**Kick-off: instrumented knee-ankle-foot exoskeleton, right leg**

Gait laboratories want a single-leg walking aid for people whose knee gives way. It must support the leg in stance, let it swing freely, and record how it is used. Their engineers fit and rewire it themselves. We expect 20 a year, each made to one person's leg scan.

**Wearer and fit**
- 70 kg. Ankle axis 97 mm and knee axis 487 mm above the floor.
- Thigh 113 to 142 mm wide, mid-calf 95 mm, ankle bones 67 mm, foot 90 mm at the ball.
- Worn with an ordinary canvas shoe, size 39, wide fit.

**Support**
- Knee: resist 130 N m of bending at any angle up to 50°, and catch a giving knee within 10°.
- Ankle: carry 90 N m with full weight on the forefoot. Give at least 7 N m toward push-off with the shank 10° forward.
- Movement: knee from straight to 105°, ankle 15° each way.
- If power fails, the knee must still support. The wearer must be able to free it by hand to sit.

**Size and mass**
- At most 3 kg with the shoe.
- From the middle of the knee, at most 130 mm outward (doorways) and 100 mm inward (the other leg).
- Top edge at most 760 mm above the floor.

**Recording**
- Both joint angles, motion of thigh, shank and foot, forces at thigh, calf and under the foot, and whether the knee is being held.
- 3.7 V supply, 0.19 W average, 24 hours a charge including three hours of walking. Charging by USB-C.

**Use**
Indoors, dry, supervised, often with extra sensors attached.

**Our means**
We are an orthopaedic device workshop with scanning, plaster and laminating rooms, machining, sheet work, polymer printing, sewing and electronics benches. Outside suppliers offer casting, moulding, heat treatment, plating, springs, circuit boards and standard components.

**Design reasoning**

**What the wearer's weight asks**

At 70 kg the weight is 687 N. The knee's 130 N m is that weight acting 190 mm behind the axis. The ankle's 90 N m is the same weight 130 mm in front of its axis, on the ball of the foot. These are holding loads. In the swing the brace should do almost nothing.

**No motor at either joint**

A knee motor giving 30 N m at 3 rad/s delivers 90 W, while the average allowance is 0.19 W. So the wearer moves both joints. The knee gets a lock that needs power only to let go, and the ankle gets a spring.

**Catching the knee within 10°**

A friction brake locks at any angle. With two faces, a 20 mm mean radius and a friction of 0.15, it needs 130 / (2 × 0.15 × 0.020) = 22 kN of clamping, which is too much for a hinge this size.

A ratchet needs no clamping. Its teeth have a 9° pitch, and it holds at 1°, 10° and so on to 55°. At a working radius of 31 mm the tooth force is 130 / 0.031 = 4.2 kN. The pawl bears with two teeth, so each 7 mm wide flank, 1.2 mm high, carries 2.1 kN at 250 MPa. Root stress is estimated at up to 660 MPa, so ratchet and pawl are milled from 42CrMo4 and hardened through. The locking faces are undercut by 4°, so load draws the pawl in.

**Letting go**

A light spring holds the pawl in, so the knee locks without current. The spring's torque is about 8 mN m. The solenoid starts with 0.9 N on a 26 mm lever, or 23 mN m. Its 2.5 mm stroke turns the pawl 5.5°.

It cannot free a loaded tooth. Friction of 0.1 alone would take 0.1 × 4,200 × 0.027 = 11 N m. The wearer first straightens the knee slightly, which the ratchet always allows. For sitting, a thumb lever turns a cam that holds the pawl out. It lies below the face of the module's lid, so clothing does not catch it.

**130 N m along one side**

Only the outer hinge locks, which keeps the inner side thin beside the other leg. The outer bars leave the hinge at 30 × 5 mm: 130,000 / (5 × 30² / 6) = 173 MPa. A 20 mm bar would have 390 MPa before any hole. Hole edges are estimated at 430 MPa, so these bars are 7075-T6, which yields at about 503. The inner bars are 20 × 5 mm in 6061-T6.

All four are laser cut. The inner thigh bar stays straight, and the other three are bent on a brake by only 6 to 11°, to a 25 mm radius. Dowels take the moment between ratchet and thigh bar, and between lock body and calf bar. Each pair is reamed together and kept as a set, because play there would be felt at every step.

Each hinge is a fork round a 5 mm tongue. A pin is pressed into the tongue and turns in two lined steel bushes. The inner pin is 8 mm thick. At that size the outer one, bent by 2.1 kN × 5.1 mm to about 215 MPa, would be near its yield, so it is 10 mm, for 215 × 0.8³ = 110 MPa. Its bushes are cut from 7 to 5.5 mm, to lie within the fork's cheeks. Locked, they see 4,200 / (2 × 10 × 5.5) = 38 MPa, nearly at rest.

**Shells that follow a scan**

Twenty legs a year, all different, rule out moulds. Laminating would need a plaster form for each leg, with the bar beds and sensor slots added by hand. Cuffs, frames, yoke and foot piece are therefore powder-printed in PA12, and their bearing seats are reamed.

A screw alone would crush the nylon. The outer thigh bar passes an estimated 1.6 kN at a fixing. On a 5 mm screw in 6 mm of nylon that is 53 MPa, above the material's 48. A knurled 16 mm aluminium sleeve brings it to 17 MPa.

If the upper calf strap, 102 mm below the knee axis, took the whole moment, it would carry 1.27 kN. That is 900 N at each end, as the ends pull at 45°. The bent 5052 anchors have 3 × 7 mm posts for this.

**One ankle spring for both directions**

The ankle should centre itself and store energy as the shank leans forward. Two opposed springs of this size would fill 188 of the 252 mm between the rod ends and leave too little for guide and travel. One spring, caught between two pistons, is squeezed whichever way the strut moves.

With 2.7 mm wire, a 13.7 mm mean diameter and 22 coils, its rate is 81,500 × 2.7⁴ / (8 × 13.7³ × 22) = 9.6 N/mm. Fitted 10 mm short, it starts at 96 N. At 10° forward the strut is 8.4 mm shorter and acts 50 mm from the axis: 18.4 × 9.6 × 0.050 = 8.8 N m. The barrel and guide are 6061-T6, and the rod is hard-anodised 7075-T6.

**A foot piece inside the shoe**

A stirrup outside the shoe must clear a heel 87 mm wide. Inside, the uprights stand 78 mm apart. Two 2 mm pads leave 74 mm for ankle bones of 67. The 7 mm plate, side walls and uprights work as one channel, and the plate thins to 1.5 mm under the toes so that it can roll.

The yoke's arms carry noses that land on lugs of the foot piece at 20° each way. At a mean radius of 32 mm each side takes 90 / 0.032 / 2 = 1.4 kN, about 14 MPa on a contact of 20 × 5.2 mm. The pivots are 10 mm pins in lined bushes. They are stainless 303, which does not disturb the angle sensor's magnet.

**Sensors, supply and leads**

Magnetic sensors read both joint angles, and a third magnet shows whether the pawl is in. Each of the three leg segments carries a motion sensor. Force films sit at four places in the thigh cuff, one in the calf shell, and under heel and forefoot. Three spare films and two strain bridges serve the laboratory's own tests.

The knee board converts the signals from below the knee, so no analogue signal shares the trunk cable with the solenoid's current. The trunk cable crosses the knee in a free loop behind the hinge, and the thin lead of one spare film, read by the logger, hangs down past it. Spare length is tied in a hank at the thigh and a coil on the calf. A 1,500 mAh cell and the logger sit in a thigh housing.

**Assembly and service**

The hinges are closed first, as units. Frames and shells go between the bars, and bolt heads or nuts held in the shells' hexagon pockets, and the two threaded sleeves, let the cuffs be tightened from outside. The foot piece then hangs on two pins screwed in from outside. The module, strut, housing, liners and straps follow, and the shoe is laced on last. Two screws release the strut, and four open the battery housing.

**Check against the brief**

Five changes named below are not in the model that follows yet: thicker outer bars, aluminium ankle parts, the knee board's capacitor, a safeguard for the thumb lever and a higher place for the cable hank. All of them hold up its release.

- Volume and scan fit: met; no piece needs a mould.
- Knee, 130 N m: not met yet with room for a stumble, and to be tested. Hole edges at an estimated 430 of 503 MPa leave little for one. The outer bars must be thicker, for a stumble load still to be worked out, which adds mass and width.
- Holding to 50°: met on geometry, with 55°. Catch within 10°: not shown. The teeth take 9°, and at full moment the 109 mm of outer bar between hinge dowels and cuff bolts gives 130,000 × 109 / (71,700 × 11,250) = 0.018 rad, or 1°. The thicker bars' give and the hinge's play must be worked out, and the pitch made finer if the total passes 10°. Elastic give is to be measured.
- Ankle, 90 N m: not met yet. The yoke's arms are estimated at up to 46 MPa, and one lug corner at 50, against the nylon's 48. The arms, and the uprights with their lugs, must be 6061-T6, which yields at 276 MPa; their joints to the nylon have to be worked out, and they add mass.
- Push-off, 7 N m: met, 8.8 N m calculated. The spring wire works near its fatigue limit, so its life must be calculated before release.
- Movement: met, 0 to 120° and 20° each way. Free swing is to be tested, as the solenoid lifts the pawl only if the wearer unloads the tooth at each step.
- Support without power, release by hand: met in stance, once the wearer has straightened the knee enough to unload the tooth. Not met yet in swing: power lost there also locks the knee against bending, which could trip the wearer. The knee board needs a capacitor that feeds it and the solenoid until the knee starts to straighten or the foot lands, whichever comes first; its size has to be worked out, and the pawl's return before heel strike tested. A thumb lever left at "free" also takes the support away, and the buzzer that warns of it needs power; a safeguard that works without power is still to be designed.
- Mass, 3 kg: to be weighed. The budget is 2.3 kg with the shoe; a piece-by-piece estimate reaches 2.65 kg, and the thicker outer bars and the aluminium ankle parts come on top. They must be kept within the 0.35 kg left.
- Width: met, outward 116 mm at the module's lid, with 14 mm left for the thicker bars, and inward 87 mm, at a dome nut that faces the other leg. The upper thigh strap ends with its hook tape. A free end 55 mm longer, standing out straight, would reach about 104 mm and miss the limit; without it, the strap's end reaches 39 mm less, as it stands at 45°. Drawn in by 10 mm, the doubled strap lets out 20 mm of end, or 14 mm inward, and still reaches only 79.
- Height: met, 690 mm.
- Foot and shoe: met on size, 92 to 94 mm inside at the ball.
- Recording: every quantity has a sensor; accuracy is to be tested.
- Rewiring and extra sensors: three spare films are wired in, and leads plug into both boards, each behind four lid screws. The laboratory's engineers have yet to try fitting and rewiring.
- Supply: 3.7 V met. Average power is 0.15 + 0.3 × 3/24 = 0.19 W, and 5.55 Wh / 0.19 W gives 29 hours. Both are to be tested.
- USB-C charging: to be tested; the housing has the opening, and the logger board is to carry the socket and charger.
- Indoor, dry use: suitable; the hinges are unsealed. The loose hank brushes the calf band when the knee bends, so it must be tied higher on the thigh.

design.py (build123d, millimetres) builds the pieces and their assembly, and ends with product, the parts list, where each made piece names the folder of its shop programs. Part 1 of 4:

FILE: design.py
"""Instrumented knee-ankle-foot exoskeleton for the right leg, with a stance lock at the knee and a spring strut at the ankle.

x points to the wearer's right (the outer side), y forward, z up. Cuffs and bars are drawn in the frame of their link:
the origin lies between the bars at the height of the knee axis. Hinge and module pieces lie flat, X forward and Y up from their axis.
"""

import functools
import math

from build123d import *


ANKLE_X, ANKLE_Z = -2, 97  # middle of the ankle axis
SHANK_LENGTH = 390
KNEE_OFFSET = 20  # the knee axis lies behind the bars, so that the cuffs clear each other
SHANK_LEAN, KNEE_BEND = 8, 10
KNEE_RANGE, ANKLE_RANGE = 120, 20

# The wearer's leg, at the outside of the shells: z, inner x, outer x, depth behind the bars
THIGH_ROWS = [(66, -64, 61, 54), (104, -64, 68, 60), (140, -64, 76, 66), (175, -64, 83, 70), (209, -64, 90, 74)]
CALF_ROWS = [(-366, -35, 39, 38), (-330, -30, 43, 38), (-290, -32, 48, 42), (-247, -37, 53, 49), (-190, -41, 57, 60), (-126, -47, 60, 63), (-80, -53, 58, 56), (-40, -57, 57, 52)]
FULLNESS = 2.2  # of a section; 2 is an ellipse
SHELL_WALL, PRINT_GAP = 3, 0.3
LINER_T, LINER_FRONT = 3, 16
SHELL_FRONT = 22
THIGH_SHELL_Z, CALF_SHELL_Z = (76, 202), (-322, -66)
THIGH_LINER_Z, CALF_LINER_Z = (78, 194), (-318, -68)

# Frames: each band has a ridge; z and how far the frame stands out from the shell there
THIGH_BANDS = [(72, 4), (93, 9), (111, 4.5), (138, 4.5), (165, 4.5), (185, 9), (203, 4.5)]
THIGH_WINDOW_Y, THIGH_WINDOW_R = -26, 12
CALF_BANDS = [(-218, 4.5), (-190, 4.5), (-158, 4.5), (-126, 4.5), (-97, 4.5), (-78, 9), (-63, 4), (-45, 4)]
CALF_ARCH = [(-25, -150), (-42, -116), (-66, -97)]  # lower edge of the calf band, in y and z
EAR_HALF, EAR_TOP = 14, -45  # the inner side rises to its first bolt
RAIL_FRONT, RAIL_BACK, RAIL_WING, RAIL_LIP, RAIL_DEPTH = 5, 3, 9, 4, 16  # the bed of a bar, with a lip each side; front, back and wing reach so far beyond it
RAIL_FLOOR, BAR_PLAY = 1.5, 0.4  # under the boss of a bolt, and beside the bar
SLEEVE_D, SLEEVE_FLOOR, SLEEVE_BOSS_D = 16, 4, 25
BAND_SCREW_X, BAND_SCREW_Z = 10, (83, 102, 177, 195)
BAND_BOSS_D, BAND_BOSS_H, BAND_SEAT = 10, 2.2, 5.7

# Knee hinges, from the leg outward
BAR_W, LOCK_BAR_W, BAR_T, BAR_BEND_R = 20, 30, 5, 25
BAR_NOSE, BAR_TAIL_L, BAR_TAPER_L = 4, 140, 54  # the flat on a round end; the outer calf bar narrows to enter the yoke
EDGE_BREAK = 0.3  # on all cut edges of the bars
TONGUE_X = 64.5  # middle of each hinge
FORK_GAP = 9.2  # tongue, the pin's collar, a washer, two bush flanges and 0.2 of play
CHEEK_T, CHEEK_R, TONGUE_R = 5, 24, 23
CHEEK_X = TONGUE_X - FORK_GAP / 2 - CHEEK_T
FORK_X = TONGUE_X + FORK_GAP / 2  # inner face of the bar that closes the fork
HEAD_SHOULDER, HEAD_NECK, HEAD_BLEND = 14, 28, 8  # where a hinge head runs into its bar
PIN_D, BUSH_D, BUSH_L, FLANGE_D = 8, 10, 5.5, 15  # inner knee, pawl and strut
LOCK_PIN_D, LOCK_BUSH_D, LOCK_FLANGE_D = 10, 12, 18  # outer knee, whose pin takes the tooth's force
FLANGE_T, COLLAR_D, COLLAR_T = 1, 12, 1  # a thinner or thicker washer sets the play at assembly
RUN_FIT, PRESS_FIT, LEAD_IN = 0.04, 0.04, 0.3  # the fits come off and go on a shaft
KNEE_PIN_L = 19
DOWEL_D, DOWEL_L, DOWEL_TIGHT = 6, 18, 0.02  # pressed in flush with the cheek's back
STOP_R, STOP_ANGLE, STOP_SLOT = 15.5, 15, 6.8  # a dowel in the tongue's arc slot
CHEEK_BLOCK, CHEEK_SCREWS = (32, 70), (41, 61)  # inner hinge: the spacer block and its screws, above the axis
LOCK_BLOCK, LOCK_SCREWS, LOCK_DOWEL = (-82, -54), (-60, -76), (KNEE_OFFSET, -68)  # outer hinge, below the axis; the dowel lies on the bar's neutral line
LOCK_GUARD = [(5, -54), (-20, -39), (-33, -11)]  # the cheeks cover pawl and teeth
RATCHET_END, RATCHET_SHOULDER = 68, (26, 54)
RATCHET_DOWELS, RATCHET_SCREWS = [(22, 35), (20, 61)], [(12, 48), (28, 48)]  # the dowels carry the knee's moment without play
KNEE_PAD_T = 5
TONGUE_SCREW = (KNEE_OFFSET, -29)
M5_CLEAR, M4_CLEAR, M3_CLEAR = 5.5, 4.5, 3.4

# Side bars: centre lines in x and z, from the hinge on
INNER_THIGH_BAR = [(-FORK_X - BAR_T / 2, 36), (-FORK_X - BAR_T / 2, 192)]
OUTER_THIGH_BAR = [(TONGUE_X + BAR_T, 28), (TONGUE_X + BAR_T, 71), (94, 192)]
INNER_CALF_BAR = [(-TONGUE_X, -36), (-TONGUE_X, -42), (-36, -302)]
OUTER_CALF_BAR = [(FORK_X + BAR_T / 2, -70), (FORK_X + BAR_T / 2, -122), (52.5, -302)]
THIGH_BOLTS = [(bar, z) for z in (104, 173) for bar in (INNER_THIGH_BAR, OUTER_THIGH_BAR)]  # the lower two hold strap anchors too
CALF_BOLTS = [(INNER_CALF_BAR, -57), (INNER_CALF_BAR, -126), (OUTER_CALF_BAR, -134), (OUTER_CALF_BAR, -166)]  # the last two have their nuts inside, for the strut's sake
YOKE_BOLTS = [(bar, z) for bar in (INNER_CALF_BAR, OUTER_CALF_BAR) for z in (-247, -290)]
RAIL_POCKETS = [(INNER_CALF_BAR, -115, -68), (INNER_CALF_BAR, -213, -137), (OUTER_CALF_BAR, -123, -87), (OUTER_CALF_BAR, -155, -145), (OUTER_CALF_BAR, -213, -177)]  # under the bars
RAIL_LEDGE, RAIL_SKIN = 2.5, 2  # beside and under them
BOLT_BOSS_D, BOLT_SEAT, BOLT_POCKET = 16, 2, 8.3  # in the shells: a hexagon holds each head or nut, so that all are tightened from outside
GAUGE_Z, GAUGE_Y, GAUGE_SIZE = -150, 9, (7, 14, 0.8)  # strain bridges

# Stance lock
PAWL_AT = (16, -37)
RATCHET_R, RATCHET_RIM = 31.5, (80, 264)  # the pawl rides on this rim through the knee's whole range
RATCHET_WINDOW = (17, 14, 115, 185)  # radius, width and ends of an arc that lightens it
TOOTH_SEAT, TOOTH_ROOT, TOOTH_RAMP = 30.3, 0.8, 45
FIRST_TOOTH, TOOTH_PITCH, TEETH = 1, 9, 8  # two teeth bear at a time; it locks at 1, 10, 19 and so on to 55 degrees
TOOTH_W, TOOTH_CHORD, PAWL_NOSE = 7, 21, 12  # both pieces are so wide beyond these distances from their axes
TOOTH_HOOK = 4  # undercut of the locking face: the load draws the pawl in
PAWL_T, PAWL_HUB_R, PAWL_BACK, PAWL_TIP_R, PAWL_THROAT, THROAT_R = 6, 8, 10.5, 0.6, 1.8, 2.8
PAWL_TAIL, PAWL_TAIL_R = 17, 9  # it balances the pawl, so that a heel strike cannot throw it out
PAWL_ARM = math.sqrt(math.hypot(*PAWL_AT) ** 2 - TOOTH_SEAT**2)  # the pawl lies tangent to the teeth
PAWL_BEARING = math.degrees(math.atan2(PAWL_AT[1], PAWL_AT[0]) - math.atan2(PAWL_ARM, TOOTH_SEAT))  # midway between its two teeth, from the knee axis
GAP_BEARINGS = [PAWL_BEARING - FIRST_TOOTH + (0.5 - k) * TOOTH_PITCH for k in range(TEETH)]
TEETH_BEARING, TOOTH_STEP = sum(GAP_BEARINGS) / TEETH, (TOOTH_W - BAR_T) / 2
PAWL_X, PAWL_STOP = TONGUE_X - COLLAR_T / 2, 7
PAWL_SHAFT_X, LEVER_SEAT_D, PAWL_FLAT, FLAT_ANGLE, SHAFT_PLAY = (55, 96.5), 6, 2.5, PAWL_BEARING + 180, 0.6  # the flat lies square to the cross pin
LEVER_X, LEVER_ARM, LEVER_W, LEVER_HUB_R = (86, 96), 26, 7, 7
LEVER_EYE, LEVER_EYE_T, FLAG_ARM, FLAG_T = (5, 3), 3.2, 14, 3  # the flag's magnet tells the board whether the pawl is in
FLAG_AT = (-FLAG_ARM, -1.5)  # beside the sensor's axis: 15 mT with the pawl in, 9 with it out, none with the magnet lost
SOLENOID_X, SOLENOID_STROKE = 91.5, 2.5
SOLENOID_L, SOLENOID_W, SOLENOID_H, SOLENOID_T, SOLENOID_AXIS, SOLENOID_HOLES = 20, 12, 11, 1, 6.3, 10
PLUNGER_D, PLUNGER_IN, PLUNGER_EYE, PLUNGER_END = 4, -4, 15.6, 17.8
SOLENOID_GRIP, SOLENOID_SET = 3.5, 2  # of its two screws, whose slots set the pawl's lift
PAWL_SPRING = dict(wire=0.3, outer=4.5, active_coils=10, free_length=17, fitted_length=11.5)
PAWL_SPRING_ARM = 15

# Thumb lever, sunk into the module's lid: at "walk" the flat of its cam stands clear of the release lever, at "free" the cam holds the pawl out
CAM_D, CAM_FLAT, CAM_GAP, CAM_PIVOT = 10, 3, 0.3, (4, 3)
THUMB_AT = (PAWL_AT[0] - LEVER_W / 2 - CAM_GAP - CAM_FLAT, -52.5)
THUMB_SWING, THUMB_L, THUMB_W, THUMB_T = 60, 18, 6, 4.5
FAN_R, FAN_HALF, FAN_T, THUMB_HUB_R = 15, 42, 2, 7
WELL_X, WELL_HALF, DETENT_R, DETENT_PRESS = 109, 55, 12.5, 0.2
DETENT_GAP = 0.1  # the plunger is screwed up to the fan and backed off so far, whatever play the printed lever has
CLIP_D, CLIP_GROOVE, CLIP_T = 14, 7, 0.9  # DIN 6799

# Knee module: places along x, and outlines about the knee axis
MODULE_AT, MODULE_SIZE, MODULE_R, MODULE_WALL = (16, -52), (68, 56), 13, 2
MODULE_X, MODULE_RIM_X, MODULE_TOP_X = 83, 107, 114
MODULE_CROWN = (54, 40)
LID_LAND, LID_RIM_W = 1, 2.5  # the lid's slope ends on an upright rim
MODULE_SEAM_X = MODULE_RIM_X - LID_LAND
MODULE_PANEL, MODULE_PANEL_X, MODULE_RIBS, MODULE_RIB, MODULE_NUB, MODULE_NUB_AT = (36, 16, 0.6), 93, (99, 104), (1.5, 1.2), (12, 4, 2), (-2, -41)  # oval in its back, ribs on its top, nub on its lid
BRIDGE_AT, BRIDGE_SIZE = (14, -55), (32, 50)  # the foot that stands on the bar
HOOD_X, HOOD_BOX = 60, [(-36, -62), (0, -20)]  # it closes the fork's gap against cables and clothing
MODULE_SCREWS, MODULE_GRIP = [(4, -43), (11, -68)], 7.5
MODULE_LID_SCREWS = [(-12, -48), (44, -52), (32, -30), (12, -74)]
GROMMET_AT, LEAD_HOLE_AT, LEAD_HOLE = (3, 93.5), (-8, -63), (10, 6)  # cable ways in the bottom wall and the floor, which pass the plugs
POST_HALF, POST_TOP, POST_R, POST_RIM_X, POST_TOP_X = 16, 10, 7, 92, 95  # houses the knee's angle sensor
POST_WINDOW, POST_WINDOW_AT = 4, (2, 88)
PILOT_D, PILOT_X = 13, 79  # a reamed boss centres the post on the knee's pin
TRUNK_ENTRY = -19
KNEE_BOARD_X, KNEE_BOARD_SIZE, KNEE_BOARD_R = 98.5, (63, 51), 10.5
KNEE_BOARD_NOTCHES = {"top": ((0, -26.5), (16, 7)), "rear": ((-15.5, -61), (7, 12)), "bottom": ((1, -77.5), (13, 8)), "front": ((47.5, -42), (7, 9))}  # the leads come up here
KNEE_MAGNET_X, KNEE_SENSOR_X = 86, 88.5
SHANK_IMU_AT = (35, -41)
KNEE_SOCKETS = {"trunk": (16, -31), "solenoid": (38, -44), "knee angle": (-8, -35), "foot": (-4.5, -55), "calf": (1, -70), "bridges": (-5.5, -62.5), "motion": (38, -36.5)}  # all face the lid

# Boards, sensors and small screws
BOARD_T, BOARD_HOLE = 1, 2.4
ANGLE_BOARD_SIZE, ANGLE_BOARD_DROP, ANGLE_BOARD_HOLES, ANGLE_SOCKET_Y = (27, 20), 4, 21, -10.5
MAGNET_D, MAGNET_T, GLUE_GAP = 4, 1, 0.1  # the angle sensors' magnets sit in austenitic pins
IMU_SIZE = (16, 12, 2.5)
TAPPING_D, TAPPING_L, TAPPING_PILOT, TAPPING_BORE, TAPPING_BOSS = 2.2, 9.5, 1.7, 4.6, 6.6
SCREW_SEAT = 3  # of a lid's screw, above the board that it clamps
CABLE_D, CABLE_GRIP = 6, 5.4  # a sheath is pressed into a notch of this width
ZIP_W, ZIP_T, ZIP_HEAD = 2.5, 1, (5, 3.6, 4.7)  # nylon tie that stops a cable behind its hole

# Thigh housing
HOUSING_AT, HOUSING_UP, HOUSING_OUT = (78, -33, 127), (1, 1, 3), (14, -5, -3)
HOUSING_SIZE, HOUSING_R, HOUSING_WALL, HOUSING_H, HOUSING_LID_T = (40, 78), 5, 2, 18, 2
HOUSING_LABEL, HOUSING_LABEL_Y, HOUSING_SEAM_Y = (14, 13, 0.5), -10, -21  # in its rear wall
HOUSING_SCREW_PITCH, HOUSING_MOUNT_PITCH, HOUSING_CABLE_PITCH = (26, 64), 64, 9
LOGGER_Z, LOGGER_SIZE, LOGGER_NOTCH_Y = 11, (35, 73), 24
LOGGER_SOCKETS = {"cell": (-8.5, 19), "thigh": (-6.5, -19), "trunk": (6.5, -19), "motion": (10, -7.5)}
SWITCH_Y, SWITCH_W, USB_NOTCH, THIGH_IMU_Y = 18, 10, (12.5, 8), 4
LAMP_AT, LAMP_D = (12, 25), 3
CELL_SIZE = (34, 51.5, 8)  # pouch cell 803450

# Ankle yoke
YOKE_BANDS = [(-360, 3), (-351, 4.5), (-334, 10), (-316, 5), (-290, 4), (-255, 4), (-220, 4)]
YOKE_COVER, YOKE_ARM_HALF, YOKE_EDGE_R = 4, 15, 2  # the arms lie over the bars
YOKE_WINDOW = [(-13, -256), (-21, -293), (-34, -316)]  # y and z
YOKE_ARCH = [(-12, -360), (-28, -353), (-50, -351)]
YOKE_SLITS, YOKE_SLIT_W = [((-26, -305), (-20, -319)), ((40, -303), (31, -320))], 1.5  # x and z, beside the windows
YOKE_LEGS = {-1: [(-328, -41, 12), (-352, -48, 11)], 1: [(-328, 52, 11), (-352, 49, 8)]}  # z, outer x, thickness
YOKE_PAD_Y, YOKE_PAD_Z = (-24, 8), (-364, -340)  # grey felt inside the outer arm
PRONG_X, PRONG_W, PRONG_TOP_W, PRONG_Z, PRONG_R = 2, 11, 30, (-260, -266), (8, 17)

# Ankle pivots, from the middle of the ankle outward
UPRIGHT_X, UPRIGHT_T, UPRIGHT_R = 39, 6, 19  # 78 between the uprights, for ankle bones 67 across
ANKLE_PAD_R, ANKLE_PAD_T = 18, 2
ANKLE_PLAY = 0.3  # on each side of each arm: it takes up the printed widths of yoke and foot piece
ARM_X = UPRIGHT_X + UPRIGHT_T + ANKLE_PLAY + FLANGE_T
ARM_T, ARM_R, ARM_ROOT = 6, 21, (28, 10)  # height above the axis and thickness, where the arm leans in from its head
ARM_SPREAD = (-28, 36)  # back and front of the head's top: from the bar's end each arm widens evenly to its noses
ANKLE_STOPS, ANKLE_STOP_R, LUG_T = (42, -32), 22, 6.5
UPRIGHT_FOOT, NECK_T = (-19, 54, -24), 9  # back, front and height from the axis, where an upright meets its head, and its thickness under the front lug
ANKLE_PIN_D, ANKLE_BUSH_D, ANKLE_BUSH_L, ANKLE_FLANGE_D = 10, 12, 7, 18
ANKLE_HEAD_D, ANKLE_HEAD_T, ANKLE_DRIVE = 15, 2, (10, 2.5, 1.2)  # pitch, size and depth of the holes for a pin driver
ANKLE_THREAD, ANKLE_PITCH, ANKLE_RELIEF = 8, 1, (6.6, 2)
ANKLE_NUT_D, NUT_FLANGE, NUT_FLANGE_T = 16, 2, 1  # knurled, and drawn in from the leg's side by its own thread
SLEEVE_L = NUT_FLANGE_T + BOLT_SEAT + SLEEVE_FLOOR
ANKLE_PIN_END = ARM_X + ARM_T + ANKLE_PLAY + ANKLE_HEAD_T
ANKLE_SENSOR_X = ANKLE_PIN_END + ANKLE_PLAY + 2.4
CAP_R, CAP_WALL, CAP_EDGE = 20.5, 1.5, 3.5
CAP_X = {-1: ANKLE_PIN_END + ANKLE_PLAY + 0.4, 1: ANKLE_SENSOR_X + BOARD_T}  # inside of each cap's top

# Sneaker and foot piece; outlines: z, back, front, half width at heel and ball
TOE_OUT = 6
SOLE_ROWS = [(0, -60, 200, 39, 51), (6, -62, 203, 41, 53), (9, -62, 203, 41, 53), (10, -61, 202, 40, 52), (11, -62, 203, 41, 53), (26, -62, 203, 42.5, 54.5)]
UPPER_ROWS = [(26, -61.5, 202, 42, 54), (39, -62, 193, 43, 54), (52, -61, 152, 43.5, 50), (65, -59, 108, 43.5, 43), (78, -56, 84, 41, 28), (91, -53, 66, 38, 22)]
COLLAR = [(-66, 86), (-45, 78), (-20, 60), (18, 55), (62, 55), (86, 92)]
LAST_STEPS = [0, 24, 58, 98, 146, 194, 238, 270, 302, 334, 366, 410, 458, 506, 546, 580, 604]  # from point to point round an outline
SHOE_WALL, SHOE_FLOOR, HEEL_STRIP = 2.5, 11, (12, 1.2)
TOE_CAP_Y, LACE_Z, LACE_HALF = 155, (56, 60, 65, 70, 75), 15
FOOT_PLATE = 7
FOOT_ROWS = [(SHOE_FLOOR, -54, 194, 36, 51), (56, -56, 194, 39.5, 51)]
FOOT_ROOM = [(SHOE_FLOOR + FOOT_PLATE, -51.5, 191, 33, 47), (56, -53.5, 191, 33.5, 44)]  # 94 wide at the ball, for a foot of 90
FOOT_RIM, FOOT_RIM_R = [(-70, 34), (-19, 40), (68, 54), (114, 33), (132, 18)], (16, 40, 30)  # the uprights rise from its second and third corner
FOOT_CHANNELS, FOOT_CHANNEL, FOOT_CHANNEL_Y = (5, 12.5), (110, 10.5, 4), 19  # number and pitch, length, width and depth, under heel and arch
TOE_RELIEF, TOE_T = (128, 146), 1.5  # the plate runs on under the toes, thin enough to roll with them
CRANK_AT, CRANK_R, CRANK_X, CRANK_BUSH_D = (50, -12), 12, 55.5, 14  # the strut's lower stud, from the ankle axis
INSOLE_T = 3
FOOT_SENSORS = [((0, -24), 25), ((4, 112), 160)]  # place, and the way that the tail points from forward
FOOT_LEAD_D, LEAD_GROOVE, LEAD_EXIT = 1.4, (2.4, 1.8), (48, 40)  # their leads lie in grooves, pass the outer wall and rise inside the shoe
FOOT_IMU_AT = (30, -9)  # on the outer front lug

# Rod end M5, ISO 12240-4
ROD_END_FEMALE_D = 5  # bore in the ball (H7)
ROD_END_FEMALE_TH = 5  # thread
ROD_END_FEMALE_B = 8  # ball width
ROD_END_FEMALE_C = 6  # eye width
ROD_END_FEMALE_HEAD = 16  # eye diameter
ROD_END_FEMALE_BALL = 11.11  # ball diameter
ROD_END_FEMALE_H = 27  # ball's centre to the end of the shank
ROD_END_FEMALE_TL = 11  # thread length
ROD_END_FEMALE_NECK = 9  # shank diameter
ROD_END_FEMALE_AF = 9  # hexagon across flats
ROD_END_FEMALE_HEX = 4  # hexagon length

# Spring pins, ISO 8752: diameter of the drilled hole, length, wall, tapered ends
LINK_PIN, PAWL_PIN = (1.5, 8, 0.3, 0.35), (2, 16, 0.4, 0.45)

# Ball plunger
BALL_PLUNGER_D = 4  # thread, M
BALL_PLUNGER_PITCH = 0.7
BALL_PLUNGER_L = 9  # body length, without the nose
BALL_PLUNGER_NOSE = 2.5  # ball diameter
BALL_PLUNGER_S = 0.8  # stroke; the nose stands out as far
BALL_PLUNGER_SLOT = 0.6  # screwdriver slot's width
BALL_PLUNGER_DEEP = 0.7  # depth of the slot

# Grommet
RUBBER_GROMMET_HOLE = 12  # hole in the panel
RUBBER_GROMMET_T = 2  # panel thickness
RUBBER_GROMMET_BORE = 8  # bore, for the cable
RUBBER_GROMMET_OD = 16  # flange diameter
RUBBER_GROMMET_F = 2  # flange thickness, each side
RUBBER_GROMMET_H = 6  # height over all
RUBBER_GROMMET_SKIN = 0  # skin that closes the bore at the outer face, 0 if open

# Strut: lengths along it
STRUT_TOP_X = 94
EYE_L, BALL_W = ROD_END_FEMALE_H, ROD_END_FEMALE_B
BARREL_D, BARREL_BORE, BARREL_L = 20, 17, 132
PLUG_THREAD, PLUG_PITCH, PLUG_L, PLUG_RELIEF = 18, 1, 8, (16.6, 2)
STUD_L, STUD_RELIEF = 10, (3.8, 2)
STRUT_CAP_L, SKIRT_L, SKIRT_BORE, SKIRT_DEPTH = 8, 24, 13, 28
NOSE_L, NOSE_D, NOSE_SOCKET, NOSE_BORE = 7, 15, 12, 8.5
TUBE_D, TUBE_BORE, TUBE_L, TUBE_GAP = 12, 9, 94, 0.2
ROD_THREADS, SPINDLE_D = (16, 9), 6
ROD_D = PIN_D - RUN_FIT
PISTON_D, PISTON_L = 16.6, 3
STRUT_SPRING = dict(wire=2.7, outer=16.4, active_coils=22, free_length=104)
SPACER_D, SPACER_NOSE = 12, (7.5, 2)

STRAP_W, STRAP_T, STRAP_SLANT, STRAP_LAP, STRAP_GAP = 38, 1.5, 45, 60, 0.1
HOOK_T, STITCH_EDGE, THREAD_D = 1, 4, 0.5  # the hook tape, where it stands above the pile, and the lap's box stitch
STRAP_JOG = (12, 4)  # length and radius of the step by which a lap comes down on its strap
STRAPS = {"upper thigh": (144, 0), "lower thigh": (92, 0), "upper calf": (-102, 0), "lower calf": (-198, 19)}  # height, spare end
ANCHOR_T, ANCHOR_H, ANCHOR_PITCH, ANCHOR_EDGE = 3, 50, 24, 6
ANCHOR_FOLD_Y, ANCHOR_BEND_R = 25, 4
ANCHOR_WEB, ANCHOR_SLOT, ANCHOR_POST = 6.5, (5, 39.5), 7
STRUT_STUD_Z = STRAPS["upper calf"][0]

# Film force sensors
FILM_T = 0.5
CUFF_SENSOR_D, CUFF_TAIL_W, CUFF_TAIL_L, CUFF_SENSOR_DEPTH = 14, 5, 10, 2.4
THIGH_SENSORS = [(-46, 158, 20), (-42, 120, 80), (22, 160, -15), (58, 158, -10)]  # x and z of the tail, and its turn from straight down
CALF_SENSORS = [(-8, -118, 10)]
PLUG_SIZE = (6.5, 13, 3.5)
FSR_D, FSR_TAIL_W, FSR_L = 18.3, 7, 47
SPARE_SENSORS = [((47, -52, -41), 10, 0), ((67, -43, -219), 3, 15), ((99, -16, -233), -10, 65)]

# Spare cable on the calf, and its ties
COIL_AT, COIL_R, COIL_BUNDLE = (8, -222), 38, (12, 7)
COIL_TIES = (55, -5, -122)
TIE_SIZE, TIE_W, TIE_T = (22, 17), 18, 1
HANK_AT, HANK_SIZE, HANK_TURN = (65, -78, 22), (28, 40), 60  # the same beside the knee

LOW = (Align.CENTER, Align.CENTER, Align.MIN)
HIGH = (Align.CENTER, Align.CENTER, Align.MAX)
FAR = 150  # reach of a cut that goes through everything

FOOT = Pos(ANKLE_X, 0, 0)
SHANK = Pos(0, 0, ANKLE_Z) * Rot(-SHANK_LEAN, 0, 0) * Pos(0, 0, SHANK_LENGTH)
THIGH = SHANK * Pos(0, -KNEE_OFFSET, 0) * Rot(KNEE_BEND, 0, 0) * Pos(0, KNEE_OFFSET, 0)
HOUSING = Plane(HOUSING_AT, Vector(HOUSING_UP).cross(Vector(HOUSING_OUT)), HOUSING_OUT)


def polar(radius, degrees):
    return radius * math.cos(math.radians(degrees)), radius * math.sin(math.radians(degrees))


def knee_plane(x):
    return Plane((x, -KNEE_OFFSET, 0), (0, 1, 0), (1, 0, 0))


def ankle_plane(side, x, at=(ANKLE_X, 0, -SHANK_LENGTH)):
    """Faces outward on that side, with Y up."""
    return Plane(Vector(at) + Vector(side * x, 0, 0), (0, side, 0), (side, 0, 0))


def foot_plane(side, x):
    return ankle_plane(side, x, (0, 0, ANKLE_Z))


def row_at(rows, z):
    """The row at any height, on a smooth curve through the given ones."""
    k = max(i for i in range(len(rows) - 1) if i == 0 or rows[i][0] <= z)
    before, a, b, after = rows[max(k - 1, 0)], rows[k], rows[k + 1], rows[min(k + 2, len(rows) - 1)]
    step = b[0] - a[0]
    t = (z - a[0]) / step
    return [
        (1 + 2 * t) * (1 - t) ** 2 * a[i] + t * t * (3 - 2 * t) * b[i]
        + step * t * (1 - t) * ((1 - t) * (b[i] - before[i]) / (b[0] - before[0]) - t * (after[i] - a[i]) / (after[0] - a[0]))
        for i in range(1, len(a))
    ]


def closed_curve(points):
    return Wire([Edge.make_spline(points, periodic=True, parameters=list(range(len(points) + 1)))])


def leg_section(rows, z, grow):
    inner, outer, depth = row_at(rows, z)
    points = []
    for k in range(16):
        c, s = polar(1, 90 + 22.5 * k)
        reach = (abs(c) ** FULLNESS + abs(s) ** FULLNESS) ** (-1 / FULLNESS)
        points.append(Vector((inner + outer) / 2 + ((outer - inner) / 2 + grow) * reach * c, (depth + grow) * reach * s, z))
    return closed_curve(points)


def mouth_section(rows, z, grow):
    """The way that a shell takes out of its frame, to the front."""
    inner, outer, _ = row_at(rows, z)
    return Wire.make_polygon([(inner - grow, 0, z), (outer + grow, 0, z), (outer + grow, FAR, z), (inner - grow, FAR, z)])


def leg_form(rows, grow, section=leg_section):
    """The leg as a smooth solid, grown or shrunk all round."""
    low, high = rows[0][0], rows[-1][0]
    count = round((high - low) / 27)
    return Solid.make_loft([section(rows, low + (high - low) * k / count, grow) for k in range(count + 1)])


def ridged_form(rows, bands):
    return Solid.make_loft([leg_section(rows, z, grow) for z, grow in bands], ruled=True)


def leg_back(rows, x, z, grow=0):
    """The point on the back of the leg at x and z."""
    inner, outer, depth = row_at(rows, z)
    across = min(abs(x - (inner + outer) / 2) / ((outer - inner) / 2 + grow), 1)
    return Vector(x, -(depth + grow) * (1 - across**FULLNESS) ** (1 / FULLNESS), z)


def leg_plane(rows, x, z, turn=0):
    """Tangent to the back of the leg, facing out, with Y up and then turned."""
    across = leg_back(rows, x + 1, z) - leg_back(rows, x - 1, z)
    up = leg_back(rows, x, z + 1) - leg_back(rows, x, z - 1)
    return Plane(Plane(leg_back(rows, x, z), across, across.cross(up)).location * Rot(0, 0, turn))


def sensor_plane(rows, x, z, turn):
    """At the slot of a sensor's tail, tangent to the leg under its pad."""
    pad = leg_plane(rows, x, z, turn).from_local_coords((0, CUFF_SENSOR_D / 2))
    return Plane(leg_plane(rows, pad.X, pad.Z, turn).location * Pos(0, -CUFF_SENSOR_D / 2))


def bar_width(bar):
    return LOCK_BAR_W if bar[0][0] > 0 else BAR_W


def bar_plane(bar, z):
    """On a bar's inner face, facing out, with X forward."""
    side = math.copysign(1, bar[0][0])
    a, b = bar[:2] if abs(z) <= abs(bar[1][1]) else bar[-2:]
    slope = (b[0] - a[0]) / (b[1] - a[1])
    out = Vector(side, 0, -side * slope).normalized()
    return Plane(Vector(a[0] + slope * (z - a[1]), 0, z) - out * BAR_T / 2, (0, 1, 0), out)


def bar_x(bar, z, out=0):
    """x at the height z, so far out from a bar's inner face."""
    plane = bar_plane(bar, z)
    return plane.origin.X + (out - (z - plane.origin.Z) * plane.z_dir.Z) / plane.z_dir.X


def bar_levels(bar, low, high):
    return sorted({low, high, *(z for _, z in bar[1:-1] if low < z < high)})


def along_bar(bar, low, high, outline):
    """A prism that follows a bar; its outline is given as y and distance out from the bar's inner face."""
    return Solid.make_loft([Wire.make_polygon([(bar_x(bar, z, out), y, z) for y, out in outline]) for z in bar_levels(bar, low, high)], ruled=True)


def bar_run(bar):
    """A bar's start, heading, and moves: straight length, turn, centre-line radius."""
    legs = [Vector(b) - Vector(a) for a, b in zip(bar, bar[1:])]
    headings = [math.degrees(math.atan2(leg.Y, leg.X)) for leg in legs]
    if len(legs) == 1:
        return bar[0], headings[0], [(legs[0].length, 0, 0)]
    turn, radius = headings[1] - headings[0], BAR_BEND_R + BAR_T / 2
    setback = radius * math.tan(math.radians(abs(turn) / 2))
    return bar[0], headings[0], [(legs[0].length - setback, turn, radius), (legs[1].length - setback, 0, 0)]


def strip(start, heading, moves, thickness):
    """The edge view of a bent strip."""
    at, way = Vector(start), Vector(polar(1, heading))
    with BuildSketch() as section:
        with BuildLine():
            for length, turn, radius in moves:
                at = Line(at, at + way * length) @ 1
                if turn:
                    at = JernArc(at, way, radius, turn) @ 1
                    way = way.rotate(Axis.Z, turn)
        trace(line_width=thickness)
    return section.sketch


def turned(profile):
    """A round piece from its half section: radius and z."""
    with BuildPart() as piece:
        with BuildSketch(Plane.XZ):
            with BuildLine():
                Polyline(profile, close=True)
            make_face()
        revolve(axis=Axis.Z)
    return piece.part


def seat(d, depth):
    """The room of a reamed H7 bore below z = 0, with a lead-in."""
    return turned([(0, 0), (d / 2 + LEAD_IN, 0), (d / 2, -LEAD_IN), (d / 2, -depth), (0, -depth)])


def hex_pocket():
    """The room of an M5 hexagon that bears at z = 0, and of the shank that points up from it."""
    with BuildPart() as room:
        with BuildSketch():
            RegularPolygon(BOLT_POCKET / 2, 6, major_radius=False)
        extrude(amount=-15)
        Cylinder(M5_CLEAR / 2, 15, align=LOW)
    return room.part


def sleeve_pocket():
    """Likewise for a sleeve and its flange."""
    bore, flange = (SLEEVE_D + PRINT_GAP) / 2, SLEEVE_D / 2 + NUT_FLANGE + PRINT_GAP
    return turned([(0, -15), (flange, -15), (flange, 0), (bore, 0), (bore, 15), (0, 15)])


def bolt_boss(bar):
    """The diameter of a shell's boss, and the frame's thickness between it and the bar."""
    return (SLEEVE_BOSS_D, SLEEVE_FLOOR) if bar is OUTER_THIGH_BAR else (BOLT_BOSS_D, RAIL_FLOOR)


def strap_bar(name, side):
    thigh, calf = (INNER_THIGH_BAR, INNER_CALF_BAR) if side < 0 else (OUTER_THIGH_BAR, OUTER_CALF_BAR)
    return thigh if STRAPS[name][0] > 0 else calf


def anchor_seat(name, side):
    """On a bar's outer face, between the two screws of a strap's anchor."""
    bar, z = strap_bar(name, side), STRAPS[name][0]
    if name == "lower thigh":
        return Plane(bar_plane(bar, THIGH_BOLTS[0][1]).offset(BAR_T).location * Pos(0, -side * ANCHOR_PITCH / 2))
    return bar_plane(bar, z).offset(BAR_T)


def anchor_screws(name, side):
    return [Plane(anchor_seat(name, side).location * Pos(0, side * up * ANCHOR_PITCH / 2)) for up in (-1, 1)]


def tapped_faces(bar):
    """The M5 threads of a bar, on its outer face: for the anchors, where no cuff bolt holds them, and for the strut."""
    bolts = [bar_plane(*bolt).offset(BAR_T).origin for bolt in THIGH_BOLTS]
    faces = [face for name in STRAPS for side in (-1, 1) if strap_bar(name, side) is bar for face in anchor_screws(name, side)]
    return [face for face in faces if min((face.origin - bolt).length for bolt in bolts) > 1] + [anchor_seat("upper calf", 1)] * (bar is OUTER_CALF_BAR)


# Cuffs


def shell(rows, outline, bolts, sensors):
    """A shell with a boss at each bolt, and a bed and a slot for each force sensor."""
    with BuildPart() as cuff:
        add(leg_form(rows, 0))
        add(extrude(Plane.YZ * outline, FAR, both=True, mode=Mode.PRIVATE), mode=Mode.INTERSECT)
        for bar, z, depth in bolts:
            with Locations(bar_plane(bar, z).offset(-depth)):
                Cylinder(bolt_boss(bar)[0] / 2, RAIL_DEPTH, align=HIGH)
        add(leg_form(rows, -SHELL_WALL), mode=Mode.SUBTRACT)
        for bar, z, depth in bolts:
            with Locations(bolt_head(bar, z, depth)):
                add(sleeve_pocket() if bar is OUTER_THIGH_BAR else hex_pocket(), mode=Mode.SUBTRACT)
        for x, z, turn in sensors:
            face = sensor_plane(rows, x, z, turn)
            with BuildSketch(face.offset(-CUFF_SENSOR_DEPTH)):
                with Locations((0, CUFF_TAIL_L)):
                    Circle(CUFF_SENSOR_D / 2 + 0.5)
                Rectangle(CUFF_TAIL_W + 1, CUFF_TAIL_L, align=(Align.CENTER, Align.MIN))
            extrude(amount=-2 * SHELL_WALL, mode=Mode.SUBTRACT)
            with Locations(face):
                Box(CUFF_TAIL_W + 2, 2, 4 * SHELL_WALL, mode=Mode.SUBTRACT)
    return cuff.part


def bolt_head(bar, z, depth):
    """Where a shell's bolt bears; depth is the frame's thickness between shell and bar."""
    return bar_plane(bar, z).offset(-depth - BOLT_SEAT)


def lock_notch():
    """Room for the lock body in the outer side of the calf frame and shell."""
    with BuildPart() as room:
        with Locations((CHEEK_X - 15, -LOCK_BAR_W / 2 - 1.5, LOCK_BLOCK[0] - 1.5), (0, -SHELL_FRONT - 1, CALF_BANDS[-2][0] - 0.5)):
            Box(FAR, FAR, FAR, align=Align.MIN)
    return room.part


def band_screws():
    return [leg_plane(THIGH_ROWS, BAND_SCREW_X, z) for z in BAND_SCREW_Z]


def make_thigh_shell():
    low, high = THIGH_SHELL_Z
    with BuildSketch() as outline:
        Polygon((-FAR, low), (SHELL_FRONT, low), (SHELL_FRONT, high - 6), (-FAR, high + 4), align=None)
        fillet(outline.vertices(), 10)
    with BuildPart() as cuff:
        add(shell(THIGH_ROWS, outline.sketch, [(bar, z, bolt_boss(bar)[1]) for bar, z in THIGH_BOLTS], THIGH_SENSORS))
        with Locations([face.offset(BAND_BOSS_H) for face in band_screws()]):
            Cylinder(BAND_BOSS_D / 2, BAND_BOSS_H + 1.5, align=HIGH)
            Cylinder(2.5, 10, align=HIGH, mode=Mode.SUBTRACT)  # M4 insert
    return cuff.part


def make_calf_shell():
    low, high = CALF_SHELL_Z
    with BuildSketch() as outline:
        Polygon((-FAR, low), (YOKE_ARM_HALF - 2, low), (SHELL_FRONT, COIL_AT[1]), (SHELL_FRONT, EAR_TOP), (-EAR_HALF, EAR_TOP), (-EAR_HALF, high), (-FAR, high), align=None)
        fillet(outline.vertices(), 8)
    bolts = [(*bolt, RAIL_FLOOR) for bolt in CALF_BOLTS] + [(*bolt, 0) for bolt in YOKE_BOLTS]
    with BuildPart() as cuff:
        add(shell(CALF_ROWS, outline.sketch, bolts, CALF_SENSORS))
        add(lock_notch(), mode=Mode.SUBTRACT)
    return cuff.part


def liner(rows, low, high):
    with BuildPart() as pad:
        add(leg_form(rows, -SHELL_WALL))
        with Locations((0, LINER_FRONT, low)):
            Box(2 * FAR, FAR, high - low, align=(Align.CENTER, Align.MAX, Align.MIN), mode=Mode.INTERSECT)
        add(leg_form(rows, -SHELL_WALL - LINER_T), mode=Mode.SUBTRACT)
    return pad.part


def make_thigh_liner():
    return liner(THIGH_ROWS, *THIGH_LINER_Z)


def make_calf_liner():
    return liner(CALF_ROWS, *CALF_LINER_Z)


def frame(rows, bands, outline, bars, bolts):
    """Ridged bands between two rails. Each rail beds a bar; the front is open for the shell."""
    low, high = bands[0][0], bands[-1][0]
    with BuildPart() as cuff:
        add(ridged_form(rows, bands))
        for bar in bars:
            back, wing = (-bar_width(bar) / 2 - reach for reach in (RAIL_BACK, RAIL_WING))
            add(along_bar(bar, low, high, [(SHELL_FRONT, RAIL_LIP), (back, RAIL_LIP), (wing, -6), (wing, -RAIL_DEPTH), (SHELL_FRONT, -RAIL_DEPTH)]))
        add(extrude(Plane.YZ * outline, FAR, both=True, mode=Mode.PRIVATE), mode=Mode.INTERSECT)
        for bar in bars:
            half = bar_width(bar) / 2 + BAR_PLAY
            add(along_bar(bar, low - 1, high + 1, [(half, 20), (-half, 20), (-half, 0), (half, 0)]), mode=Mode.SUBTRACT)
            with Locations((math.copysign(FAR / 2, bar[0][0]), bar_width(bar) / 2 + RAIL_FRONT, (low + high) / 2)):
                Box(FAR, FAR, 2 * FAR, align=(Align.CENTER, Align.MIN, Align.CENTER), mode=Mode.SUBTRACT)
        add(leg_form(rows, PRINT_GAP), mode=Mode.SUBTRACT)
        add(leg_form(rows, 2 * PRINT_GAP, mouth_section), mode=Mode.SUBTRACT)
        with Locations([face for bar in bars for face in tapped_faces(bar)]):
            Hole(M5_CLEAR / 2, BAR_T + RAIL_DEPTH + 1)  # for the screws' tips
        for bar, z in bolts:
            boss, floor = bolt_boss(bar)
            with Locations(bar_plane(bar, z)):
                Cylinder(M5_CLEAR / 2, 20, mode=Mode.SUBTRACT)
                with Locations((-boss / 2 - 0.5, 0, -floor)):  # a groove for each boss of the shell
                    Box(FAR, boss + 1, RAIL_DEPTH, align=(Align.MIN, Align.CENTER, Align.MAX), mode=Mode.SUBTRACT)
    return cuff.part


def sleeve_faces():
    """On the outer thigh bar's inner face."""
    return [bar_plane(bar, z) for bar, z in THIGH_BOLTS if bar is OUTER_THIGH_BAR]


def cuff_sleeve_profile():
    """Its screw draws it tight against the bar, so that no nylon lies in the clamp."""
    return [*knurled_profile(SLEEVE_D, 5, SLEEVE_L), (2.5, SLEEVE_L)]


def make_cuff_sleeve():
    return turned(cuff_sleeve_profile())  # M5 through


def housing_mounts():
    return [Plane(HOUSING.location * Pos(0, side * HOUSING_MOUNT_PITCH / 2)) for side in (-1, 1)]


def make_thigh_frame():
    low, window_low, window_high, high = (THIGH_BANDS[k][0] for k in (0, 2, 4, 6))
    with BuildSketch() as outline:
        Polygon((-FAR, low - 1), (SHELL_FRONT - 1, low - 1), (SHELL_FRONT - 1, high - 6), (-FAR / 2, high + 0.5), (-FAR, high + 0.5), align=None)
        with Locations((THIGH_WINDOW_Y, (window_low + window_high) / 2)):
            RectangleRounded(FAR, window_high - window_low - 1, THIGH_WINDOW_R, align=(Align.MAX, Align.CENTER), mode=Mode.SUBTRACT)
    with BuildPart() as cuff:
        add(frame(THIGH_ROWS, THIGH_BANDS, outline.sketch, (INNER_THIGH_BAR, OUTER_THIGH_BAR), THIGH_BOLTS))
        with Locations([face.offset(-SLEEVE_FLOOR).location * Rot(180, 0, 0) for face in sleeve_faces()]):
            add(seat(SLEEVE_D, SLEEVE_FLOOR + 1), mode=Mode.SUBTRACT)
        with BuildPart():  # two feet for the housing
            with Locations(housing_mounts()):
                Cylinder(6, 16, align=HIGH)
            add(leg_form(THIGH_ROWS, 2 * PRINT_GAP), mode=Mode.SUBTRACT)
        with BuildSketch(HOUSING):
            RectangleRounded(HOUSING_SIZE[0] + 1, HOUSING_SIZE[1] + 1, HOUSING_R)
        extrude(amount=HOUSING_H, mode=Mode.SUBTRACT)
        with Locations(housing_mounts()):
            Cylinder(2, 16, align=HIGH, mode=Mode.SUBTRACT)  # M3 inserts
        for face in band_screws():
            with Locations(face.offset(BAND_BOSS_H)):
                Cylinder(BAND_BOSS_D / 2 + 0.6, 5, align=HIGH, mode=Mode.SUBTRACT)
            with Locations(face.offset(BAND_SEAT)):
                Cylinder(4.2, 6, align=LOW, mode=Mode.SUBTRACT)
                Cylinder(M4_CLEAR / 2, 10, mode=Mode.SUBTRACT)
    return cuff.part


def make_calf_frame():
    low, rim = CALF_BANDS[0][0], CALF_BANDS[-2][0] - 0.5
    with BuildSketch() as outline:
        with BuildLine():
            Polyline(CALF_ARCH[-1], (-FAR, CALF_ARCH[-1][1]), (-FAR, rim), (-EAR_HALF - 13, rim), (-EAR_HALF + 2, EAR_TOP - 0.5), (SHELL_FRONT - 1, EAR_TOP - 0.5), (SHELL_FRONT - 1, low - 1), (CALF_ARCH[0][0], low - 1), CALF_ARCH[0])
            Spline(CALF_ARCH, tangents=[(0, 1), (-1, 0.15)])
        make_face()
    with BuildPart() as cuff:
        add(frame(CALF_ROWS, CALF_BANDS, outline.sketch, (INNER_CALF_BAR, OUTER_CALF_BAR), CALF_BOLTS))
        with BuildPart(mode=Mode.SUBTRACT):
            for bar, *ends in RAIL_POCKETS:
                half = bar_width(bar) / 2 - RAIL_LEDGE
                add(along_bar(bar, *ends, [(half, 1), (-half, 1), (-half, -RAIL_DEPTH), (half, -RAIL_DEPTH)]))
            add(leg_form(CALF_ROWS, RAIL_SKIN + PRINT_GAP), mode=Mode.SUBTRACT)
        add(lock_notch(), mode=Mode.SUBTRACT)
        with Locations((0, -SHELL_FRONT, rim)):
            Box(FAR, 20, 30, align=(Align.MIN, Align.CENTER, Align.MIN), mode=Mode.SUBTRACT)
    return cuff.part


# Ankle and foot


def limb(side, rows):
    """A flat arm with round edges through rows of z, outer x, thickness, back and front."""
    with BuildPart() as arm:
        for z, x, thickness, back, front in rows:
            with BuildSketch(Plane.XY.offset(z)):
                with Locations((x - side * thickness / 2, (back + front) / 2)):
                    RectangleRounded(thickness, front - back, min(YOKE_EDGE_R, 0.4 * thickness))
        loft(ruled=True)
    return arm.part


def arm_edges(z, start):
    """Back and front of a yoke's arm at the height z; it widens from start down to its head."""
    share = max(start - z, 0) / (start + SHANK_LENGTH - ARM_R)
    return [(1 - share) * math.copysign(YOKE_ARM_HALF, y) + share * y for y in ARM_SPREAD]


def arm_head():
    """The disc of a yoke's arm, X forward, with a nose each way whose underside ends the ankle's travel."""
    front, back = ANKLE_STOPS
    noses = [polar(front, ANKLE_RANGE), polar(back, -ANKLE_RANGE)]
    with BuildSketch() as outline:
        Polygon((0, 0), noses[0], *((y, ARM_R) for y in reversed(ARM_SPREAD)), noses[1], align=None)
        Circle(ARM_R)
    return outline.sketch


def upright_web():
    """It runs from an upright's disc to the tip of the front lug, so that no notch lies between pivot and stop."""
    front = ANKLE_STOPS[0]
    with BuildSketch() as outline:
        Polygon((0, 0), (front, 0), polar(UPRIGHT_R, math.degrees(math.acos(UPRIGHT_R / front))), align=None)
    return outline.sketch


def upright_head(crank):
    """The disc of an upright, X forward, with the shoulders that carry its lugs."""
    (front, back), (heel, toe, low) = ANKLE_STOPS, UPRIGHT_FOOT
    with BuildSketch() as outline:
        Polygon((front, 0), (back, 0), (back, -7), (heel, low), (toe, low), align=None)
        Circle(UPRIGHT_R)
        if crank:
            SlotCenterPoint(((front + CRANK_AT[0]) / 2, CRANK_AT[1]), CRANK_AT, 2 * CRANK_R)
    return outline.sketch


def forward(plane):
    """The same plane with X forward and Y up, whichever way it faces."""
    return Plane(plane.origin, (0, 1, 0), (1, 0, 0))

def make_ankle_yoke():
    top, bar_end = YOKE_BANDS[-1][0], INNER_CALF_BAR[-1][1] - 2
    with BuildSketch() as outline:
        with BuildLine():
            Polyline(YOKE_ARCH[0], (YOKE_ARM_HALF - 3, YOKE_ARCH[0][1]), (YOKE_ARM_HALF - 3, top), (-FAR, top), (-FAR, YOKE_ARCH[-1][1]), YOKE_ARCH[-1])
            Spline(YOKE_ARCH)
        make_face()
    with BuildSketch() as waist:
        Rectangle(40, PRONG_Z[1] - YOKE_WINDOW[-1][1], align=(Align.CENTER, Align.MIN))
        for corners, radius in zip((0, -1), PRONG_R):
            fillet(waist.vertices().group_by(Axis.Y)[corners], radius)
    with BuildPart() as windows:
        with BuildSketch(Plane.YZ):
            with BuildLine():
                Polyline(YOKE_WINDOW[-1], (-FAR, YOKE_WINDOW[-1][1]), (-FAR, top + 1), (YOKE_WINDOW[0][0], top + 1), YOKE_WINDOW[0])
                Spline(YOKE_WINDOW, tangents=[(-0.2, -1), (-1, -0.6)])
            make_face()
        extrude(amount=FAR, both=True)
        with BuildSketch(Plane.XZ):  # the prong between them stays
            with Locations((PRONG_X, PRONG_Z[0])):
                RectangleRounded(PRONG_TOP_W, FAR, 3, align=(Align.CENTER, Align.MAX))
            add([waist.sketch.moved(Pos(PRONG_X + side * (PRONG_W / 2 + 20), YOKE_WINDOW[-1][1] - 0.5)) for side in (-1, 1)], mode=Mode.SUBTRACT)
        extrude(amount=FAR, mode=Mode.SUBTRACT)
    with BuildPart() as yoke:
        add(ridged_form(CALF_ROWS, YOKE_BANDS))
        add(extrude(Plane.YZ * outline.sketch, FAR, both=True, mode=Mode.PRIVATE), mode=Mode.INTERSECT)
        add(windows.part, mode=Mode.SUBTRACT)
        for side, bar in ((-1, INNER_CALF_BAR), (1, OUTER_CALF_BAR)):
            over_bar = [(z, bar_x(bar, z, BAR_T + YOKE_COVER), YOKE_COVER + 11) for z in (top, bar_end)]
            at_pivot = [(z - SHANK_LENGTH, ANKLE_X + side * (ARM_X + ARM_T), thickness) for z, thickness in (ARM_ROOT, (ARM_R, ARM_T))]
            add(limb(side, [(z, x, thickness, *arm_edges(z, bar_end)) for z, x, thickness in over_bar + YOKE_LEGS[side] + at_pivot]))
            half = BAR_W / 2 + BAR_PLAY
            add(along_bar(bar, bar_end, top + 1, [(half, BAR_T), (-half, BAR_T), (-half, -10), (half, -10)]), mode=Mode.SUBTRACT)
        add(leg_form(CALF_ROWS, PRINT_GAP), mode=Mode.SUBTRACT)
        with Locations([bar_plane(*bolt) for bolt in YOKE_BOLTS]):
            Cylinder(M5_CLEAR / 2, 20, align=LOW, mode=Mode.SUBTRACT)
        for ends in YOKE_SLITS:
            with BuildSketch(Plane.XZ.offset(YOKE_ARM_HALF + 2)):
                SlotCenterPoint((Vector(ends[0]) + Vector(ends[1])) / 2, ends[0], YOKE_SLIT_W)
            extrude(amount=FAR, mode=Mode.SUBTRACT)
        for side in (-1, 1):
            face = ankle_plane(side, ARM_X)
            extrude(forward(face) * arm_head(), ARM_T, dir=face.z_dir)
            with Locations(face.location * Rot(180, 0, 0)):
                add(seat(ANKLE_BUSH_D, ARM_T), mode=Mode.SUBTRACT)
            with Locations(face):
                with GridLocations(ANGLE_BOARD_HOLES, 0, 2, 1):  # bosses for the cap
                    Cylinder(2.75, (ANKLE_SENSOR_X if side > 0 else CAP_X[side]) - ARM_X, align=LOW)
                    Cylinder(TAPPING_PILOT / 2, 20, align=LOW, mode=Mode.SUBTRACT)
    return yoke.part


def make_yoke_pad():
    (back, front), (low, high) = YOKE_PAD_Y, YOKE_PAD_Z
    with BuildPart() as pad:
        add(leg_form(CALF_ROWS, PRINT_GAP))
        with Locations((0, back, low)):
            Box(FAR, front - back, high - low, align=Align.MIN, mode=Mode.INTERSECT)
        add(leg_form(CALF_ROWS, PRINT_GAP - LINER_T), mode=Mode.SUBTRACT)
    return pad.part


def ankle_cap(side):
    depth = CAP_X[side] - ARM_X - ARM_T
    with BuildPart() as cap:
        Cylinder(CAP_R, depth + CAP_WALL, align=LOW)
        fillet(cap.edges().sort_by(Axis.Z)[-1], CAP_EDGE)
        with BuildPart(mode=Mode.SUBTRACT) as room:
            Cylinder(CAP_R - CAP_WALL, depth, align=LOW)
            fillet(room.edges().sort_by(Axis.Z)[-1], CAP_EDGE - CAP_WALL)
        with GridLocations(ANGLE_BOARD_HOLES, 0, 2, 1):
            Cylinder(BOARD_HOLE / 2, 30, mode=Mode.SUBTRACT)
        if side > 0:
            with Locations((0, CAP_R, 0)):
                Box(6, 8, 5, align=LOW, mode=Mode.SUBTRACT)  # way for the sensor's lead
    return cap.part


def make_inner_ankle_cap():
    return ankle_cap(-1)


def make_outer_ankle_cap():
    return ankle_cap(1)


def ankle_pin_profile():
    """z = 0 is the shoulder that is screwed down on its nut."""
    head, journal = ANKLE_HEAD_D / 2, (ANKLE_PIN_D - RUN_FIT) / 2
    end = ANKLE_PIN_END - UPRIGHT_X - UPRIGHT_T
    stud = threaded_end(ANKLE_THREAD, 0, -UPRIGHT_T, ANKLE_RELIEF)
    return [(0, -UPRIGHT_T), *reversed(stud), (journal - 0.2, 0), (journal, 0.2), (journal, end - ANKLE_HEAD_T), (head, end - ANKLE_HEAD_T), (head, end - 0.3), (head - 0.3, end), (0, end)]


def make_ankle_pin():
    with BuildPart() as pin:
        add(turned(ankle_pin_profile()))
        with Locations((0, 0, ANKLE_PIN_END - UPRIGHT_X - UPRIGHT_T)):
            Hole((MAGNET_D + GLUE_GAP) / 2, MAGNET_T)
            with GridLocations(ANKLE_DRIVE[0], 0, 2, 1):
                Hole(ANKLE_DRIVE[1] / 2, ANKLE_DRIVE[2])
    return pin.part


def knurled_profile(d, thread, length):
    """A threaded bush with its flange at z = 0, to be pressed into nylon."""
    flange, fit = d / 2 + NUT_FLANGE, d / 2 + PRESS_FIT
    return [(thread / 2, 0), (flange - 0.3, 0), (flange, 0.3), (flange, NUT_FLANGE_T), (fit, NUT_FLANGE_T), (fit, length - 0.4), (fit - 0.4, length)]


def ankle_nut_profile():
    return [*knurled_profile(ANKLE_NUT_D, ANKLE_THREAD, UPRIGHT_T), (ANKLE_THREAD / 2, UPRIGHT_T)]


def make_ankle_nut():
    return turned(ankle_nut_profile())  # M8 x 1 through


def ankle_pad_outline():
    with BuildSketch() as outline:
        Circle(ANKLE_PAD_R)
    return outline.sketch


def make_ankle_pad():
    with BuildPart() as pad:
        extrude(ankle_pad_outline(), ANKLE_PAD_T)
    return pad.part


def knurled_seats():
    """In the foot piece, from the leg's side: plane, diameter and length."""
    crank = Plane(foot_plane(1, UPRIGHT_X).location * Pos(*CRANK_AT))
    return [*((foot_plane(side, UPRIGHT_X), ANKLE_NUT_D, UPRIGHT_T) for side in (-1, 1)), (crank, CRANK_BUSH_D, CRANK_X - UPRIGHT_X)]


def last(z, back, front, heel, ball, inset=0):
    """An outline round the right foot."""
    back, front, heel, ball = back + inset, front - inset, heel - inset, ball - inset
    wide = back + heel
    side = [(0.72 * heel, back + 0.28 * heel), (heel, wide), *(((heel + (ball - heel) * share) * taper, wide + (front - wide) * run) for share, taper, run in ((0.1, 1, 0.2), (0.6, 1, 0.42), (1, 1, 0.64), (1, 0.84, 0.82), (1, 0.48, 0.955)))]
    points = [(0, front), *((-x, y) for x, y in reversed(side)), (0, back), *side]
    return Wire([Edge.make_spline([Vector(x + max(y, 0) * math.tan(math.radians(TOE_OUT)), y, z) for x, y in points], periodic=True, parameters=LAST_STEPS)])


def foot_leads():
    """From each sensor's tail through the outer wall, on the floor of a groove."""
    z = SHOE_FLOOR + FOOT_PLATE - LEAD_GROOVE[1]
    tails = [(place * Pos(0, FSR_L)).position for place in foot_sensor_places()]
    return [(Vector(tail.X, tail.Y, z), Vector(*LEAD_EXIT, z) + Vector(0, 2 * way * LEAD_GROOVE[0])) for tail, way in zip(tails, (-1, 1))]


def footbed():
    """The shoe's floor from the side; it rises under the toes."""
    toes = SHOE_FLOOR + FOOT_PLATE - TOE_T
    return [(FOOT_RIM[0][0], SHOE_FLOOR), (TOE_RELIEF[0], SHOE_FLOOR), (TOE_RELIEF[1], toes), (UPPER_ROWS[0][2], toes)]


def foot_outline():
    """From the side, up to the heads of the uprights."""
    heel, toe, low = UPRIGHT_FOOT
    rim = [*FOOT_RIM[:2], (heel, ANKLE_Z + low), (toe, ANKLE_Z + low), *FOOT_RIM[2:]]
    with BuildSketch() as outline:
        Polygon(*footbed(), (footbed()[-1][0], FOOT_ROOM[0][0]), *reversed(rim), align=None)
        for corner, radius in zip(FOOT_RIM[1:], FOOT_RIM_R):
            fillet(outline.vertices().sort_by_distance(Vector(corner))[0], radius)
    return outline.sketch


def make_foot_piece():
    heel, toe, low = UPRIGHT_FOOT
    (count, pitch), (length, width, depth) = FOOT_CHANNELS, FOOT_CHANNEL
    with BuildPart() as foot:
        add(Solid.make_loft([last(*row) for row in FOOT_ROWS], ruled=True))
        add(Solid.make_loft([last(*row) for row in FOOT_ROOM], ruled=True), mode=Mode.SUBTRACT)
        back, front = heel - FOOT_RIM_R[0], FOOT_RIM[2][0] + FOOT_RIM_R[0]
        for wall in foot.faces().sort_by(Axis.Z)[-1].intersect(Face.make_rect(FAR, front - back, Plane((0, (back + front) / 2, FOOT_ROWS[-1][0])))).faces():
            side = math.copysign(1, wall.center().X)
            with BuildSketch(Plane.XY.offset(ANKLE_Z + low), mode=Mode.PRIVATE) as neck:
                Polygon([(side * (UPRIGHT_X + out), y) for out, y in ((0, back), (UPRIGHT_T, back), (NECK_T, front), (0, front))], align=None)
            loft([wall, neck.sketch.face()], ruled=True)  # each wall runs out to its upright
        extrude(Plane.YZ * foot_outline(), FAR, both=True, mode=Mode.INTERSECT)
        with BuildSketch(Plane.XY.offset(SHOE_FLOOR)):
            with Locations((0, FOOT_CHANNEL_Y)):
                with GridLocations(pitch, 0, count, 1):
                    SlotOverall(length, width, rotation=90)
        extrude(amount=depth, mode=Mode.SUBTRACT)
        for side in (-1, 1):
            face = foot_plane(side, UPRIGHT_X)
            extrude(forward(face) * upright_head(side > 0), UPRIGHT_T, dir=face.z_dir)
            extrude(forward(face) * upright_web(), UPRIGHT_T, dir=face.z_dir)
            with BuildSketch(forward(face.offset(UPRIGHT_T))):  # the lugs
                add(upright_head(side > 0))
                Circle(ANKLE_STOP_R, mode=Mode.SUBTRACT)
                Rectangle(-2 * heel, FAR, mode=Mode.SUBTRACT)
            extrude(amount=LUG_T, dir=face.z_dir)
        for face, d, length in knurled_seats():
            with Locations(face):
                Cylinder(d / 2 + NUT_FLANGE + PRINT_GAP, NUT_FLANGE_T, align=LOW, mode=Mode.SUBTRACT)
                with Locations(Location((0, 0, NUT_FLANGE_T), (180, 0, 0))):
                    add(seat(d, length), mode=Mode.SUBTRACT)
        with BuildSketch([Plane(place) for place in foot_sensor_places()]):
            add(film_outline(0.5))
        extrude(amount=1, mode=Mode.SUBTRACT)
        for tail, wall in foot_leads():
            with BuildSketch(Plane.XY.offset(tail.Z)):
                SlotCenterPoint(((tail.X + wall.X) / 2, (tail.Y + wall.Y) / 2), (tail.X, tail.Y), LEAD_GROOVE[0])
            extrude(amount=LEAD_GROOVE[0], mode=Mode.SUBTRACT)
    return foot.part


def foot_sensor_places():
    return [Pos(*at, SHOE_FLOOR + FOOT_PLATE - FILM_T) * Rot(0, 0, -way) for at, way in FOOT_SENSORS]


def insole_outline():
    with BuildSketch() as outline:
        add(Face(last(0, *FOOT_ROOM[0][1:], 0.5)))
    return outline.sketch


def make_insole():
    with BuildPart() as insole:
        extrude(insole_outline(), INSOLE_T, dir=(0, 0, 1))
    return insole.part
